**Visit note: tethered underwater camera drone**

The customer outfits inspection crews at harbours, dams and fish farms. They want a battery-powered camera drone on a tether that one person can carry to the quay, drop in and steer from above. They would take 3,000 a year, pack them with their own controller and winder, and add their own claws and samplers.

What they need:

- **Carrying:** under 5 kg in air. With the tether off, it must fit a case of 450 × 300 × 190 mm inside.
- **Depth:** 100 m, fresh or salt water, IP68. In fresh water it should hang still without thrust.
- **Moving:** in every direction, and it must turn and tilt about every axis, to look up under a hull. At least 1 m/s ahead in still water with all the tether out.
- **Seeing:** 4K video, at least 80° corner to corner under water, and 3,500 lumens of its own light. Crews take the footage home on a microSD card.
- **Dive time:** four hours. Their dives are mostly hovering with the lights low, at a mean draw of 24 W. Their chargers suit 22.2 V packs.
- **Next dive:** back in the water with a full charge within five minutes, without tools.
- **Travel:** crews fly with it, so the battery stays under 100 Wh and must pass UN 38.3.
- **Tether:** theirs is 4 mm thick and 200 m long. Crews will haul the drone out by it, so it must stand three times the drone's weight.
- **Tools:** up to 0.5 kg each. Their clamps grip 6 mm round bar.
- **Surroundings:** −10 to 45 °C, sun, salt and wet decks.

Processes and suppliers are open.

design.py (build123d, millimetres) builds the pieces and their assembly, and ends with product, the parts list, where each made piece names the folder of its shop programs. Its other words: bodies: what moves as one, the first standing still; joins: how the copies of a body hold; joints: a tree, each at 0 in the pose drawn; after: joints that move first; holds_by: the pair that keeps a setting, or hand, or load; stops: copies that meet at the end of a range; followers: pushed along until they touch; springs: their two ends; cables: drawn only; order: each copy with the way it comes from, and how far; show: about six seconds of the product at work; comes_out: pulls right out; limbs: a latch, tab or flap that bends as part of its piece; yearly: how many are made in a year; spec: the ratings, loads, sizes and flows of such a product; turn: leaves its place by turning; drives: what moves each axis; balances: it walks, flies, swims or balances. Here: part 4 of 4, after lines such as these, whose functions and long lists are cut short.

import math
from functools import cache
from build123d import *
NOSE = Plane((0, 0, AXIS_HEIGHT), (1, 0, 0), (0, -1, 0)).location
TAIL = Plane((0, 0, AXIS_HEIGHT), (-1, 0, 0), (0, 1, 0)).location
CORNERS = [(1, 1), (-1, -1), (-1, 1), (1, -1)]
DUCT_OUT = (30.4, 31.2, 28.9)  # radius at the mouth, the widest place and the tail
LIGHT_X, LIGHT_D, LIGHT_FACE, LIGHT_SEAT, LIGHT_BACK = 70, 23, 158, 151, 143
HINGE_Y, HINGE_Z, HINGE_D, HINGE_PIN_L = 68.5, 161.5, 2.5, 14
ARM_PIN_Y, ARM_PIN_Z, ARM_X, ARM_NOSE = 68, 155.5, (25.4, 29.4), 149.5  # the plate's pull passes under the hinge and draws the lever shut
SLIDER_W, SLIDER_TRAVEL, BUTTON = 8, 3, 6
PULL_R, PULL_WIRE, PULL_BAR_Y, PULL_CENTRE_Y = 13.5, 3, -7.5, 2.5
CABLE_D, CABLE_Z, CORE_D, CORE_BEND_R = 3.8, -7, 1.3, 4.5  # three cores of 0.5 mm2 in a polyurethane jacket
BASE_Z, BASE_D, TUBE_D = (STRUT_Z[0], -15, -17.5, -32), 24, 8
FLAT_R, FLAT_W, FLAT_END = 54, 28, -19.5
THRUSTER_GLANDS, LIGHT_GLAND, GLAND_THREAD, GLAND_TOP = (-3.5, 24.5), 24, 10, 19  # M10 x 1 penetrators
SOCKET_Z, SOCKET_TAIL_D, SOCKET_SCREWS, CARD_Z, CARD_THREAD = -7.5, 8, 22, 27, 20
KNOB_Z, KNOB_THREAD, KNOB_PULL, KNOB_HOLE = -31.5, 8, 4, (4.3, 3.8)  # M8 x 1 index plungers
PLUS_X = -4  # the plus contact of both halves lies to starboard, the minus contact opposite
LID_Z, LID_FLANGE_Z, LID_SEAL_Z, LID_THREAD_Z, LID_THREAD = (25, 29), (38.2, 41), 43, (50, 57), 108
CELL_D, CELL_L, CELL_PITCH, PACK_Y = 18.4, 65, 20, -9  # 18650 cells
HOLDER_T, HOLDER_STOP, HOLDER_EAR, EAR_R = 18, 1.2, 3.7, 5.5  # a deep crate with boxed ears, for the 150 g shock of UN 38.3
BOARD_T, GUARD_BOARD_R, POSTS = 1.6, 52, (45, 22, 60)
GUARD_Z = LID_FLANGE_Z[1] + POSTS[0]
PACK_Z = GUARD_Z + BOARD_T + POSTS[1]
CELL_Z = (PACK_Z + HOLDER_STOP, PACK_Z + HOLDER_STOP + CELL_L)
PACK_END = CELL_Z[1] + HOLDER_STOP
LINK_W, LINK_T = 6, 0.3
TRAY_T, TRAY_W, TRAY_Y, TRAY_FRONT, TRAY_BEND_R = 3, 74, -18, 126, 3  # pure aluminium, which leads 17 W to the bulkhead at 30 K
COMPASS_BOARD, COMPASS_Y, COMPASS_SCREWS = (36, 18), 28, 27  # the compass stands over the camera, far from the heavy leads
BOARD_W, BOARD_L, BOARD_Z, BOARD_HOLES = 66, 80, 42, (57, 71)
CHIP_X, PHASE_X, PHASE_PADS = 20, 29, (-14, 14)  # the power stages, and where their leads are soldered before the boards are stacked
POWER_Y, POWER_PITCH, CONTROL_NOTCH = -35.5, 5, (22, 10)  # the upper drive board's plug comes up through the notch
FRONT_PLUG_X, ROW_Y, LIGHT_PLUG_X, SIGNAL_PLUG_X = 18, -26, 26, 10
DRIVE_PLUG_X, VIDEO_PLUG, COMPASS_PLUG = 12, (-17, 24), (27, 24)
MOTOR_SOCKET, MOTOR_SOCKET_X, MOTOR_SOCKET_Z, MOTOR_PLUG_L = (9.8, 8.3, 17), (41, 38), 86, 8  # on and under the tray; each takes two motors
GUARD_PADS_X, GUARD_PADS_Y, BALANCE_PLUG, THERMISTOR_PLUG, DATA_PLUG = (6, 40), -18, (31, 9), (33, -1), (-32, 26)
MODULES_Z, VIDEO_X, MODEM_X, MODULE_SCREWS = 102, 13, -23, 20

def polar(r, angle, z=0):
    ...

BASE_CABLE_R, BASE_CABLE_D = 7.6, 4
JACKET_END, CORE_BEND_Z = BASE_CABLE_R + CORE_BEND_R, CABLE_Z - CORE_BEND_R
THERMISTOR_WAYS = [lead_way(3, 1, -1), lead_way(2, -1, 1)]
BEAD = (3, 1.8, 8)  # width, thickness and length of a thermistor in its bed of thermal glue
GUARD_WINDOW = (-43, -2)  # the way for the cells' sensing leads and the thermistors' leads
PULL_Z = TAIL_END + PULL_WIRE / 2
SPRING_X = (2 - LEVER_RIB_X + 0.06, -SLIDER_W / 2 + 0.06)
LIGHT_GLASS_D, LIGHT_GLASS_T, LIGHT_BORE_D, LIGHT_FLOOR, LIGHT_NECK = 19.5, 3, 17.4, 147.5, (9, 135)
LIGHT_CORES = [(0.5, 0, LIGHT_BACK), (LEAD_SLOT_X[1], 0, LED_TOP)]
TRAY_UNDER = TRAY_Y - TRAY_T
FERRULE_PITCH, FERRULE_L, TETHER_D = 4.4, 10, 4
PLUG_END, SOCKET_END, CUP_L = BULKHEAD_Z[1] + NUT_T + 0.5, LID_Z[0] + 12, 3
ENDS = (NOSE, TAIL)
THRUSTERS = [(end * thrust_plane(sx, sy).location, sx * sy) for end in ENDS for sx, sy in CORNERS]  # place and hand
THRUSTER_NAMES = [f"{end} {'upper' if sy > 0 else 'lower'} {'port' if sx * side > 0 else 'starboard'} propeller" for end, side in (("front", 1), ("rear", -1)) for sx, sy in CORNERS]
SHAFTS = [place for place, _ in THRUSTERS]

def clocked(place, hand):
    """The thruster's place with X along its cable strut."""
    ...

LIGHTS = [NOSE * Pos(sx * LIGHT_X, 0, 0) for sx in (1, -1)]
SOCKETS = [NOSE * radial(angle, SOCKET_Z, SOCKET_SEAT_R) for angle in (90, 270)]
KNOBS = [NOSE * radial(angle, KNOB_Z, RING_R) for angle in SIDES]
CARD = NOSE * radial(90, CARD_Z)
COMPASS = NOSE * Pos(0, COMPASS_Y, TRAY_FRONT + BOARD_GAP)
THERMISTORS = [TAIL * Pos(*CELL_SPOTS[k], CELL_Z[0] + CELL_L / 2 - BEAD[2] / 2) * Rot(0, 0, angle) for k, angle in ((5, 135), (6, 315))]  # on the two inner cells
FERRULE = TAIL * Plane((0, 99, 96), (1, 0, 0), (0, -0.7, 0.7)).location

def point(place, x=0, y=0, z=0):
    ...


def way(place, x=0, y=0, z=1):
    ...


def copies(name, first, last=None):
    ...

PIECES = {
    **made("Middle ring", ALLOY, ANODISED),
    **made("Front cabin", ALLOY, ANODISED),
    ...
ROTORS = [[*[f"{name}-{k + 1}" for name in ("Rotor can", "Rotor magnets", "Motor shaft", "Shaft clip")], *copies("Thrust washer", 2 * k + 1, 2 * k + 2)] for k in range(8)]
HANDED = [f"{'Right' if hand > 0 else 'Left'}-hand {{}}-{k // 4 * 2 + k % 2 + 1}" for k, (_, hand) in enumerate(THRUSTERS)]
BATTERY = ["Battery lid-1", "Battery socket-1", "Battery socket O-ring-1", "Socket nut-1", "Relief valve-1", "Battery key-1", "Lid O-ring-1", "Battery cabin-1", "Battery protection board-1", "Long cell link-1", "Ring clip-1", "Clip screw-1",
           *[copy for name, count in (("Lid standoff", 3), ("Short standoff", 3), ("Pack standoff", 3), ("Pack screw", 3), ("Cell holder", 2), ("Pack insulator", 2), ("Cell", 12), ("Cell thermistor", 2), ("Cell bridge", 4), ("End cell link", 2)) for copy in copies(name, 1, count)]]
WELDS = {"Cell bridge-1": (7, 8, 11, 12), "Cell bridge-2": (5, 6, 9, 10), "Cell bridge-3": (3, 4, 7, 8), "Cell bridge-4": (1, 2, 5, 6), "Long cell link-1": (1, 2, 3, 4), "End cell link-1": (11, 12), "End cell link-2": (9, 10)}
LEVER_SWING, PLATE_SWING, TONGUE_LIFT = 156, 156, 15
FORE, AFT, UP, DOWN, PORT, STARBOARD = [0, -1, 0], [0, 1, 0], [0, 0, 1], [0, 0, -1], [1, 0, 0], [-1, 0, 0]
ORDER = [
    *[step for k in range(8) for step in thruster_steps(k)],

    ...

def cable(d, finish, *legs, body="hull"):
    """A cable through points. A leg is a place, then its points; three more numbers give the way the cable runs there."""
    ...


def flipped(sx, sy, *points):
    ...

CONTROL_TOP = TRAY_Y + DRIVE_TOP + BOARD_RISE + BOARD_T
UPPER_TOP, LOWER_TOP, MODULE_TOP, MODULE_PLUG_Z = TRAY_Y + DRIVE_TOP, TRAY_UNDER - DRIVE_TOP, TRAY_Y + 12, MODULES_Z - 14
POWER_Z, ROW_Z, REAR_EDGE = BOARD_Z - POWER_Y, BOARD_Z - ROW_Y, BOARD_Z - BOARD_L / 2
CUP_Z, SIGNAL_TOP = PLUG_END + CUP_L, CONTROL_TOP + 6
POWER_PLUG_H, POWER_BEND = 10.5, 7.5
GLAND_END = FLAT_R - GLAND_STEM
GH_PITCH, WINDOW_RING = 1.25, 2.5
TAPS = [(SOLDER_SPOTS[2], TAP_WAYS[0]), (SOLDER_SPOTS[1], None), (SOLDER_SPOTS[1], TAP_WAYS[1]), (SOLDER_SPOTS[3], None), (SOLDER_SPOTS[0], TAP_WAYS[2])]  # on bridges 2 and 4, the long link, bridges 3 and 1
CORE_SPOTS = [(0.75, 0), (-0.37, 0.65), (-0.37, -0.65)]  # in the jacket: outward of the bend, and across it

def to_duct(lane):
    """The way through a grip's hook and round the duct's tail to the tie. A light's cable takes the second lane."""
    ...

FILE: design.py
def thruster_cables(k):
    end, (sx, sy), strut, front = ENDS[k // 4], CORNERS[k % 4], clocked(*THRUSTERS[k]), k < 4
    z = THRUSTER_GLANDS[1] if front else -THRUSTER_GLANDS[0]
    through_gland = [(*polar(r, 45, z), 1, 1, 0) for r in (GLAND_END, FLAT_R + GLAND_TOP + 1)]
    outside = [*through_gland, (72, 55, z + 4, 1, -0.6, 0.3), (88, 30.5, (z + 54) / 2 - 4), *to_duct(0)]
    z, pad_z, lane = THRUSTER_GLANDS[front], BOARD_Z + PHASE_PADS[front], 1.5 if front else -1.5
    x, plug_end = MOTOR_SOCKET_X[sy < 0], MOTOR_SOCKET_Z + MOTOR_SOCKET[2] + MOTOR_PLUG_L
    if sy > 0:
        y = TRAY_Y + MOTOR_SOCKET[1] / 2 + lane
        from_gland = [(25.5 + lane, 25.5 + lane, z + 11, 0, 0, 1), (34 + lane, 16, 104, 0.1, -0.3, 1), (39, y + 12, 122 - lane, 0.1, -1, 0)]
        to_board = [(x - 4, UPPER_TOP + 10.5, pad_z + 12, -0.55, 0.2, -1), (PHASE_X, UPPER_TOP + 1, pad_z, 0, -1, 0)]
    else:
        y = MOTOR_SOCKET[1] / 2 - TRAY_UNDER + lane
        from_gland = [(24, 29.5, z + 6, -0.8, 0.1, 1), (15 + lane, 38, z + 28, 0, 0, 1), (14 + lane, 38, 104, 0, 0, 1), (26, 31, 121 - lane, 1, -0.6, 0)]
        to_board = [(x - 7.5 + lane, 34, pad_z + 11, -0.2 - lane / 8, 0.1, -1), (PHASE_X, 1 - LOWER_TOP, pad_z, 0, -1, 0)]
    inside = lambda *points: cable(2 * CORE_D, "red rubber", (NOSE, *flipped(sx if front else -sx, sy, *points)))
    return [cable(CABLE_D, "black rubber", (end, *flipped(sx, sy, *outside)), (strut, (DUCT_OUT[1] + 2, 0, CABLE_Z, -1, 0, 0), (JACKET_END, 0, CABLE_Z, -1, 0, 0))),
            *[cable(CORE_D, colour, (strut, (JACKET_END, v, CABLE_Z + u, -1, 0, 0), (BASE_CABLE_R - u, v, CORE_BEND_Z, 0, 0, -1), (BASE_CABLE_R - u, v, BASE_Z[2] + 1.6, 0, 0, -1)))
              for (u, v), colour in zip(CORE_SPOTS, ("red rubber", "white rubber", "blue rubber"))],
            inside((*polar(GLAND_END, 45, z), -1, -1, 0), *from_gland, (x, y, plug_end, 0, 0, -1)), inside((x, y, MOTOR_SOCKET_Z, 0, 0, -1), *to_board)]


def light_cables(place, sx):
    gland = [(GLAND_END, 0, LIGHT_GLAND, 1, 0, 0), (FLAT_R + GLAND_TOP + 1, 0, LIGHT_GLAND, 1, 0, 0)]
    outside = [(91, 9, 31, 0.5, 0.6, 0.6), *to_duct(1), (50.5, 44, 107, 0.05, -1, 0.25), (57, 20, 113, 0.45, -0.85, 0.35), *[(LIGHT_X, 0, z, 0, 0, 1) for z in (LIGHT_NECK[1], LIGHT_BACK)]]
    inside = [(GLAND_END, 0, LIGHT_GLAND, -1, 0, 0), (39, 5, LIGHT_GLAND + 8, -0.2, 0.6, 1), (30, 23.5, ROW_Z - 10, -0.35, 0.1, 1), (LIGHT_PLUG_X, CONTROL_TOP + 10, ROW_Z, 0, -1, 0)]
    return [cable(CABLE_D, "black rubber", (NOSE, *flipped(sx, -1, *gland, *outside))), cable(1, "red rubber", (place, *LIGHT_CORES)), cable(2, "red rubber", (NOSE, *flipped(sx, 1, *inside)))]


def power_leads(x, colour):
    """All leads of one pole, whose contact lies at the hull's x. The battery is drawn facing aft, and so has it at -x."""
    s, cup = math.copysign(1, x), (x, 0, CUP_Z, 0, 0, 1)
    pole, over = s * POWER_PITCH / 2, POWER_PLUG_H + POWER_BEND
    return [cable(2.4, colour, (NOSE, cup, (x, 8, 0.3, 0, 1, 0), (x, 13, 0.3, 0, 1, 0), (pole, 21, 9, 0, 0, 1), (pole, 21, POWER_Z - 9, 0, 0, 1), (pole, 12, POWER_Z, 0, -1, 0), (pole, UPPER_TOP + POWER_PLUG_H, POWER_Z, 0, -1, 0))),
            cable(2.4, colour, (NOSE, cup, (x - 8, s - 2, 0.3, -1, -0.1, 0), (-32, s * 1.3 - 5, 0.3, -1, -0.2, 0), (-42, s * 1.3 - 13, 12, 0, 0, 1), (-42, s * 1.3 - 13, 58, 0, 0, 1), (-39, -32, 72 + pole, 0.5, -1, 0.2),
                                (-17, LOWER_TOP - over, POWER_Z + pole / 2, 1, 0, 0), (-pole - POWER_BEND, LOWER_TOP - over, POWER_Z + pole / 2, 1, 0, 0), (-pole, LOWER_TOP - POWER_PLUG_H, POWER_Z, 0, 1, 0))),
            cable(1.6, colour, (NOSE, cup, (x - 4, 6, -1, -0.5, 1, 0), *[(pole - FRONT_PLUG_X, CONTROL_TOP + over, z, 0, 0, 1) for z in (14, POWER_Z - POWER_BEND)],
                                (pole - FRONT_PLUG_X, CONTROL_TOP + POWER_PLUG_H, POWER_Z, 0, -1, 0))),
            cable(3.2, colour, (TAIL, (-x, 0, SOCKET_END + CUP_L, 0, 0, 1), (-s * GUARD_PADS_X[0], GUARD_PADS_Y, GUARD_Z - 1, 0, 0, 1)), body="battery"),
            cable(3.2, colour, (TAIL, (-s * CELL_PITCH, PACK_Y + CELL_PITCH, CELL_Z[0] - LINK_T, 0, 0, -1), (-s * 27, -3, GUARD_Z + 10.5, -s * 0.55, -1, -0.25), (-s * GUARD_PADS_X[1], GUARD_PADS_Y, GUARD_Z + BOARD_T + 1, -s * 0.5, -0.4, -1)), body="battery")]


def guard_lead(d, colour, slot, plug, *legs):
    """A thin lead from the pack, by its own place in the protection board's window, to a pin of a plug on the board's front."""
    x, y, _ = Vector(GUARD_WINDOW) + Vector(polar(WINDOW_RING, slot))
    to_plug = [(x, y, GUARD_Z + 5, 0, 0, -1), (x, y, GUARD_Z - 8, 0, 0, -1), ((x + plug[0]) / 2, (y + plug[1]) / 2, GUARD_Z - 14), (*plug, GUARD_Z - 5.5, 0, 0, 1)]
    return cable(d, colour, *legs, (TAIL, *to_plug), body="battery")


def leaving_pack(x, y, level):
    """Out through the front insulator, and across toward the window at a level of its own."""
    way_x, way_y = GUARD_WINDOW[0] - x, GUARD_WINDOW[1] - y
    return [(x, y, PACK_Z - 1, 0, 0, -1), *[(x + way_x * share, y + way_y * share, PACK_Z - level, way_x, way_y, 0) for share in (0.25, 0.7) if x > 0]]


def thermistor_lead(k):
    x, y = THERMISTOR_WAYS[k]
    return guard_lead(0.8, "black rubber", 25 - 50 * k, (GH_PITCH * (2 * k - 1) - THERMISTOR_PLUG[0], THERMISTOR_PLUG[1]),
                      (THERMISTORS[k], (CELL_D / 2 + BEAD[1] / 2, 0, 0, 0, 0, -1)), (TAIL, (x, y, PACK_Z + HOLDER_T, 0, 0, -1), *leaving_pack(x, y, 5.5)))


def tap_lead(n):
    """The sensing lead of the nth cell group's plus. The odd ones are soldered to a link aft, and come forward beside the cells."""
    (x, y), passage = TAPS[n - 1]
    start = [(x, y, CELL_Z[0] - LINK_T, 0, 0, -1)]
    if passage:
        start = [(x, y, CELL_Z[1] + LINK_T, 0, 0, 1), (x, y, PACK_END + 1, 0, 0, 1), ((x + passage[0]) / 2, (y + passage[1]) / 2, PACK_END + 5), (*passage, PACK_END + 1, 0, 0, -1)]
    return guard_lead(1, "white rubber", (130, 230, 180, 280, 80)[n - 1], (GH_PITCH * (3 - n) - BALANCE_PLUG[0], BALANCE_PLUG[1]), (TAIL, *start, *leaving_pack(*passage or (x, y), 7.5)))


# Supply rails
#   VBAT  22.2 V (18 to 25.2), 24 A at most: twelve cells, 6S2P > 40 A fuse and protection board > battery socket and plug > a keyed XT30 plug on each drive board and on the control board
#   5 V   2 A: step-down converter on the control board > video processor, tether modem
#   3.3 V 0.4 A: regulator on the control board > microcontroller, gyroscope, and by a lead each the compass board and the depth sensor; each drive board makes its own
# On and off
#   the hand controller's 12 V on the tether's wake core, or the charger > control board > battery's signal contact > optocoupler that boots the cell monitor, which closes the pack's switches
#   the charger's call passes a Zener diode, and a resistor drains the charging diode's leakage, so that the pack can't call itself
#   the monitor reads the six groups by the pack's two heavy leads and five sensing leads, and stops a charge or a load by a pair of switches each
#   ten seconds after that voltage has gone the pack opens them and sleeps at 1 uA; so the battery is always put in and taken out dead
# Loads
#   upper thrusters, 4 x 3.5 A (7 A peak): power stages U1 to U4 of the upper drive board > three leads of 0.5 mm2 > motor socket and plug > gland > black cable > stator
#   lower thrusters, the same: the lower drive board; the controller caps all loads at 24 A together, and turns them down when the cells' thermistors pass 50 C; the pack cuts out at 60 C
#   lights, 2 x 12 V 1.5 A: 12 V converters of the control board, and a transistor in each return that dims at 20 kHz > plug > gland > black cable > LED
#     the third core comes from the LED's thermistor; the controller dims a light to hold it under 70 C, as it must in air
#   camera and card holder: video processor; tether: modem, and charging through the control board; depth sensor and accessory socket: control board
#   stop: the controller's lock button, or loss of the link, raises the drivers' stop line, and so does a lead that comes off; the vehicle has no button of its own
CABLES = [
    # The tether's lead from the plug to the ferrule is over 200 long and lies slack to port, so that the loop on the anchor takes a pull from any side
    cable(TETHER_D, "#f0d020 rubber", (SOCKETS[0], (0, 0, 30, 0, 0, 1), (0, 0, 51, 0, 0, 1)),
          (TAIL, (-11, 127, -3, -0.55, 0.45, -0.65), (-31, 141, -18, -1, 0.1, -0.1), (-51, 137, -6, -0.3, -0.35, 0.85), (-39, 127, 20, 0.55, -0.15, 0.75), (-6, 118, 61, 0.35, -0.25, 0.85)),
          (FERRULE, *[(FERRULE_PITCH / 2, 0, s * FERRULE_L / 2, 0, 0, 1) for s in (-1, 1)]),
          (TAIL, (7, 84, 112), (10.5, 73, 124), (10.5, 71.5, 134), (0, 71.5, 138.5, -1, 0, 0), (-10.5, 71.5, 134), (-10.5, 73, 124), (-7, 84, 112)),
          (FERRULE, *[(-FERRULE_PITCH / 2, 0, s * FERRULE_L / 2, 0, 0, -1) for s in (1, -1)]), (TAIL, (-9, 124, 82), (-26, 133, 106), (-51, 122, 150), (-107, 104, 220))),
    *[lead for k in range(8) for lead in thruster_cables(k)], *light_cables(LIGHTS[0], 1), *light_cables(LIGHTS[1], -1),
    *power_leads(PLUS_X, "red rubber"), *power_leads(-PLUS_X, "black rubber"), *map(thermistor_lead, (0, 1)), *map(tap_lead, range(1, 6)),
    cable(1.6, "white rubber", (TAIL, (0, 4, SOCKET_END, 0, 0, 1), (-DATA_PLUG[0], DATA_PLUG[1], GUARD_Z - 5.5, 0, 0, 1)), body="battery"),
    cable(1.6, "white rubber", (NOSE, (0, 5, PLUG_END, 0, 0, 1), (0, 14, -3, 0, 1, 0.2), (0, 24, 12, 0, 0, 1), (0, 24, ROW_Z - 10, 0, 0, 1), (0, SIGNAL_TOP, ROW_Z, 0, -1, 0))),
    cable(1.2, "white rubber", (NOSE, (DRIVE_PLUG_X, CONTROL_TOP + 2, REAR_EDGE, 0, 0, -1), (12, -4, -4.5, -0.3, -1, 0), (0, UPPER_TOP + 2, REAR_EDGE, 0, 0, 1))),
    cable(1.2, "white rubber", (NOSE, (-DRIVE_PLUG_X, CONTROL_TOP + 2, REAR_EDGE, 0, 0, -1), (-22, 6, -4, -1, -0.4, 0), (-39.5, -18, -3, 0, -1, 0), (-30, -27, -4, 1, -0.2, 0), (-8, -28, -4, 1, 0, 0), (0, LOWER_TOP - 2, REAR_EDGE, 0, 0, 1))),
    cable(1.6, "white rubber", (NOSE, (VIDEO_PLUG[0], SIGNAL_TOP, BOARD_Z - VIDEO_PLUG[1], 0, 1, 0), (-10, 21, 30), (9, 26, 76), (VIDEO_X, MODULE_TOP, MODULE_PLUG_Z, 0, -1, 0))),
    cable(1.2, "white rubber", (NOSE, (COMPASS_PLUG[0], SIGNAL_TOP, BOARD_Z - COMPASS_PLUG[1], 0, 1, 0), (20, 22, 34), (8, 25, 60), (2, 37, 100), (0, 44, TRAY_FRONT, 0, 0, 1)), (COMPASS, (0, COMPASS_BOARD[1] / 2, BOARD_T + 2, 0, -1, 0))),
    cable(1.6, "white rubber", (NOSE, (VIDEO_X - 5, MODULE_TOP, MODULE_PLUG_Z, 0, 1, 0), (-5, 3, MODULE_PLUG_Z), (MODEM_X + 4, MODULE_TOP, MODULE_PLUG_Z, 0, -1, 0))),
    cable(0.8, "#c88a2a plastic", (NOSE, (VIDEO_X, MODULE_TOP - 2, MODULES_Z + 8), (4, 1, TRAY_FRONT - 8), (0, 2, TRAY_FRONT + 2, 0, 0, 1))),
    cable(1.2, "white rubber", (CARD, (0, 0, -6, 0, 0, -1)), (NOSE, (4, 34, 50), (14, 28, 82), (VIDEO_X + 4, MODULE_TOP, MODULE_PLUG_Z, 0, -1, 0))),
    cable(1.6, "#f0d020 rubber", (SOCKETS[0], (0, 0, -7, 0, 0, -1)), (NOSE, (-10, 34, 10), (-18, 30, 78), (MODEM_X, MODULE_TOP, MODULE_PLUG_Z, 0, -1, 0))),
    cable(2.4, "red rubber", (SOCKETS[0], (-1, 0, -7, 0, 0, -1)), (NOSE, (8, 35, 8, 0.1, 0, 1), (FRONT_PLUG_X, 34, POWER_Z - 12, 0, 0, 1), (FRONT_PLUG_X, CONTROL_TOP + POWER_PLUG_H, POWER_Z, 0, -1, 0))),
    cable(1.6, "white rubber", (SOCKETS[1], (0, 0, -7, 0, 0, -1)), (NOSE, (4, -40.5, 1, 0.2, 0, 1), (8, -43, 56, 0, 0, 1), (30, -39, 72), (45, -18, 73), (38, 16, 72), (19, 21, ROW_Z, -1, 0, 0), (SIGNAL_PLUG_X, SIGNAL_TOP, ROW_Z, 0, -1, 0))),
    cable(1.2, "white rubber", (NOSE, (0, -GLAND_END, CARD_Z, 0, 1, 0), (-3, -42, CARD_Z + 7, -0.2, 0, 1), (-8, -43, 56, 0, 0, 1), (-30, -41, 70), (-47, -18, 73), (-38, 16, 72), (-19, 21, ROW_Z, 1, 0, 0), (-SIGNAL_PLUG_X, SIGNAL_TOP, ROW_Z, 0, -1, 0))),
]

product = {
    "name": "Chasing M2 underwater ROV camera drone",
    "yearly": 3000,
    "pieces": PIECES,
    "bodies": {
        "hull": ["Middle ring-1"],
        **{name: [*ROTORS[k], HANDED[k].format("propeller"), *copies("Propeller screw", 3 * k + 1, 3 * k + 3)] for k, name in enumerate(THRUSTER_NAMES)},
        "port knob": ["Knob-1"], "starboard knob": ["Knob-2"], "battery": BATTERY, "pull ring": ["Pull ring-1"],
        "lever": ["Lock lever-1", *copies("Hinge pin", 1, 2), "Arm pin-1", "Slider spring-1"], "slider": ["Latch slider-1"], "plate": ["Pressure plate-1", *copies("Plate bumper", 1, 2)],
    },
    "joins": [
        *[join for n in range(1, 9) for join in ([f"Motor bush-{2 * n - 1}", f"Motor base-{n}", "press"], [f"Motor bush-{2 * n}", f"Motor base-{n}", "press"], [f"Stator-{n}", f"Motor base-{n}", "glue"],
                                                 [f"Rotor magnets-{n}", f"Rotor can-{n}", "glue"], [f"Motor shaft-{n}", f"Rotor can-{n}", "press"])],
        *[[f"Motor potting-{k + 1}", other, "glue"] for k in range(8) for other in (f"Motor base-{k + 1}", HANDED[k].format("duct"))],
        *[join for n in range(1, 5) for join in ([f"Motor socket-{n}", "Tray-1", "glue"], [f"Motor plug-{n}", f"Motor socket-{n}", "snap"])],
        *[[other, f"Cell holder-{n}", "glue"] for n in (1, 2) for other in (*copies("Cell", 1, 12), f"Pack insulator-{n}")],  # the cells are bedded in silicone, so that both holders share a knock
        ["Cell thermistor-1", "Cell-6", "glue"], ["Cell thermistor-2", "Cell-7", "glue"],
        *[[f"Rail eye-{n}", "Middle ring-1", "glue"] for n in range(1, 5)],
        *[[f"{name}-{n}", f"Light body-{n}", "glue"] for name in ("LED", "Light potting") for n in (1, 2)],
        *[[strip, f"Cell-{n}", "weld"] for strip, cells in WELDS.items() for n in cells],
        *[[f"Thermal pad-{n}", "Tray-1", "glue"] for n in range(1, 9)],
        *[[f"Plate bumper-{n}", "Pressure plate-1", "glue"] for n in (1, 2)],
        ["Card port-1", "Middle ring-1", "glue"],  # thread lock, so that the cap comes off alone
        ["Card reader-1", "Card port-1", "glue"], ["Lens sleeve-1", "Camera-1", "press"], ["Battery key-1", "Battery lid-1", "press"], *[[pin_copy, "Lock lever-1", "press"] for pin_copy in ("Hinge pin-1", "Hinge pin-2", "Arm pin-1")],
    ],
    "joints": [
        *[{"name": name, "type": "hinge", "on": "hull", "moves": name, "at": point(place, z=BASE_Z[2]), "axis": way(place)} for name, place in zip(THRUSTER_NAMES, SHAFTS)],
        *[{"name": name, "type": "turn-slide", "on": "hull", "moves": name, "at": point(place), "axis": way(place), "range": {"slide": [0, KNOB_PULL], "turn": [0, 90]}, "holds_by": [f"Knob body-{k + 1}", f"Knob-{k + 1}"]}
          for k, (name, place) in enumerate(zip(("port knob", "starboard knob"), KNOBS))],
        # The lock opens in this order: slider, lever, tongue, plate. The plate is the toggle's bail: its weight keeps it on the battery as the lever takes its pin 11 mm aft.
        # That rocks the tongue forward out of its hook. A finger lifts the tongue over the hook and swings the plate up, and the lever sinks back part of the way.
        {"name": "lever", "type": "hinge", "on": "hull", "moves": "lever", "at": point(TAIL, 0, HINGE_Y, HINGE_Z), "axis": way(TAIL, 1, 0, 0), "range": [0, LEVER_SWING], "after": {"slider": SLIDER_TRAVEL}, "holds_by": ["Latch slider-1", "Rear frame-1"]},
        {"name": "slider", "type": "slide", "on": "lever", "moves": "slider", "at": point(TAIL, 0, ARM_PIN_Y, ARM_PIN_Z), "axis": way(TAIL, -1, 0, 0), "range": [0, SLIDER_TRAVEL]},
        {"name": "plate", "type": "hinge", "on": "lever", "moves": "plate", "at": point(TAIL, 0, ARM_PIN_Y, ARM_PIN_Z), "axis": way(TAIL, -1, 0, 0), "range": [0, PLATE_SWING]},
        {"name": "battery", "type": "slide", "on": "hull", "moves": "battery", "at": point(TAIL, z=LID_Z[1]), "axis": AFT, "range": [0, 150], "comes_out": True, "after": {"port knob.slide": KNOB_PULL, "starboard knob.slide": KNOB_PULL, "slider": SLIDER_TRAVEL, "lever": PLATE_SWING - 90, "tongue": TONGUE_LIFT, "plate": PLATE_SWING}},
        {"name": "pull ring", "type": "hinge", "on": "battery", "moves": "pull ring", "at": point(TAIL, 0, PULL_BAR_Y, PULL_Z), "axis": way(TAIL, 1, 0, 0), "range": [0, 168], "holds_by": ["Ring clip-1", "Pull ring-1"]},
    ],
    "stops": [{"joint": "lever", "at": 0, "between": ["Lock lever-1", "Rear frame-1"]}],
    "followers": [{"joint": "plate", "between": ["Pressure plate-1", "Battery cabin-1"], "toward": -1}],
    "limbs": [{"name": "tongue", "of": "Pressure plate-1", "box": [[-20, -78, 145], [20, -50, 190]], "at": point(TAIL, 0, -60.7, 190), "axis": way(TAIL, -1, 0, 0), "range": [0, TONGUE_LIFT], "after": {"slider": SLIDER_TRAVEL, "lever": LEVER_SWING}}],  # all of the bow bends
    "springs": [{"copy": "Slider spring-1", "from": ["lever", point(TAIL, SPRING_X[0], ARM_PIN_Y, ARM_PIN_Z)], "to": ["slider", point(TAIL, SPRING_X[1], ARM_PIN_Y, ARM_PIN_Z)]}],
    "drives": [{"joint": name, "by": [f"Stator-{k + 1}", f"Rotor magnets-{k + 1}"], "rated": 0.09, "peak": 0.18, "speed": 33000, "brake": False} for k, name in enumerate(THRUSTER_NAMES)],
    "balances": True,
    "cables": CABLES,
    "order": ORDER,
    "show": [
        {"move": {name: 720 * hand * (1 if k < 4 else -1) for k, (name, (_, hand)) in enumerate(zip(THRUSTER_NAMES, THRUSTERS))}, "seconds": 2, "steady": True},
        {"light": True, "seconds": 0.5},
        {"move": {name: 720 * hand * ((1 if k < 4 else -1) - CORNERS[k % 4][1]) for k, (name, (_, hand)) in enumerate(zip(THRUSTER_NAMES, THRUSTERS))}, "seconds": 2, "steady": True},
        {"move": {name: 720 * hand * ((1 if k < 4 else -1) - CORNERS[k % 4][1] + CORNERS[k % 4][0]) for k, (name, (_, hand)) in enumerate(zip(THRUSTER_NAMES, THRUSTERS))}, "seconds": 2, "steady": True},
    ],
    "spec": {"size": [267, 380, None], "grams": 4500, "depth_m": 100, "volts": 22.2, "watts": 24, "run_hours": 4, "ip": 68, "celsius": [-10, 45], "use": "outdoor, wet",  # watts: the mean over a dive
             "loads": [{"on": "Rear frame-1", "newtons": 135, "way": [0, 0.84, 0.54], "at": point(TAIL, 8, 81.5, 130.5)}]},  # three times its weight, hanging from the tether
}
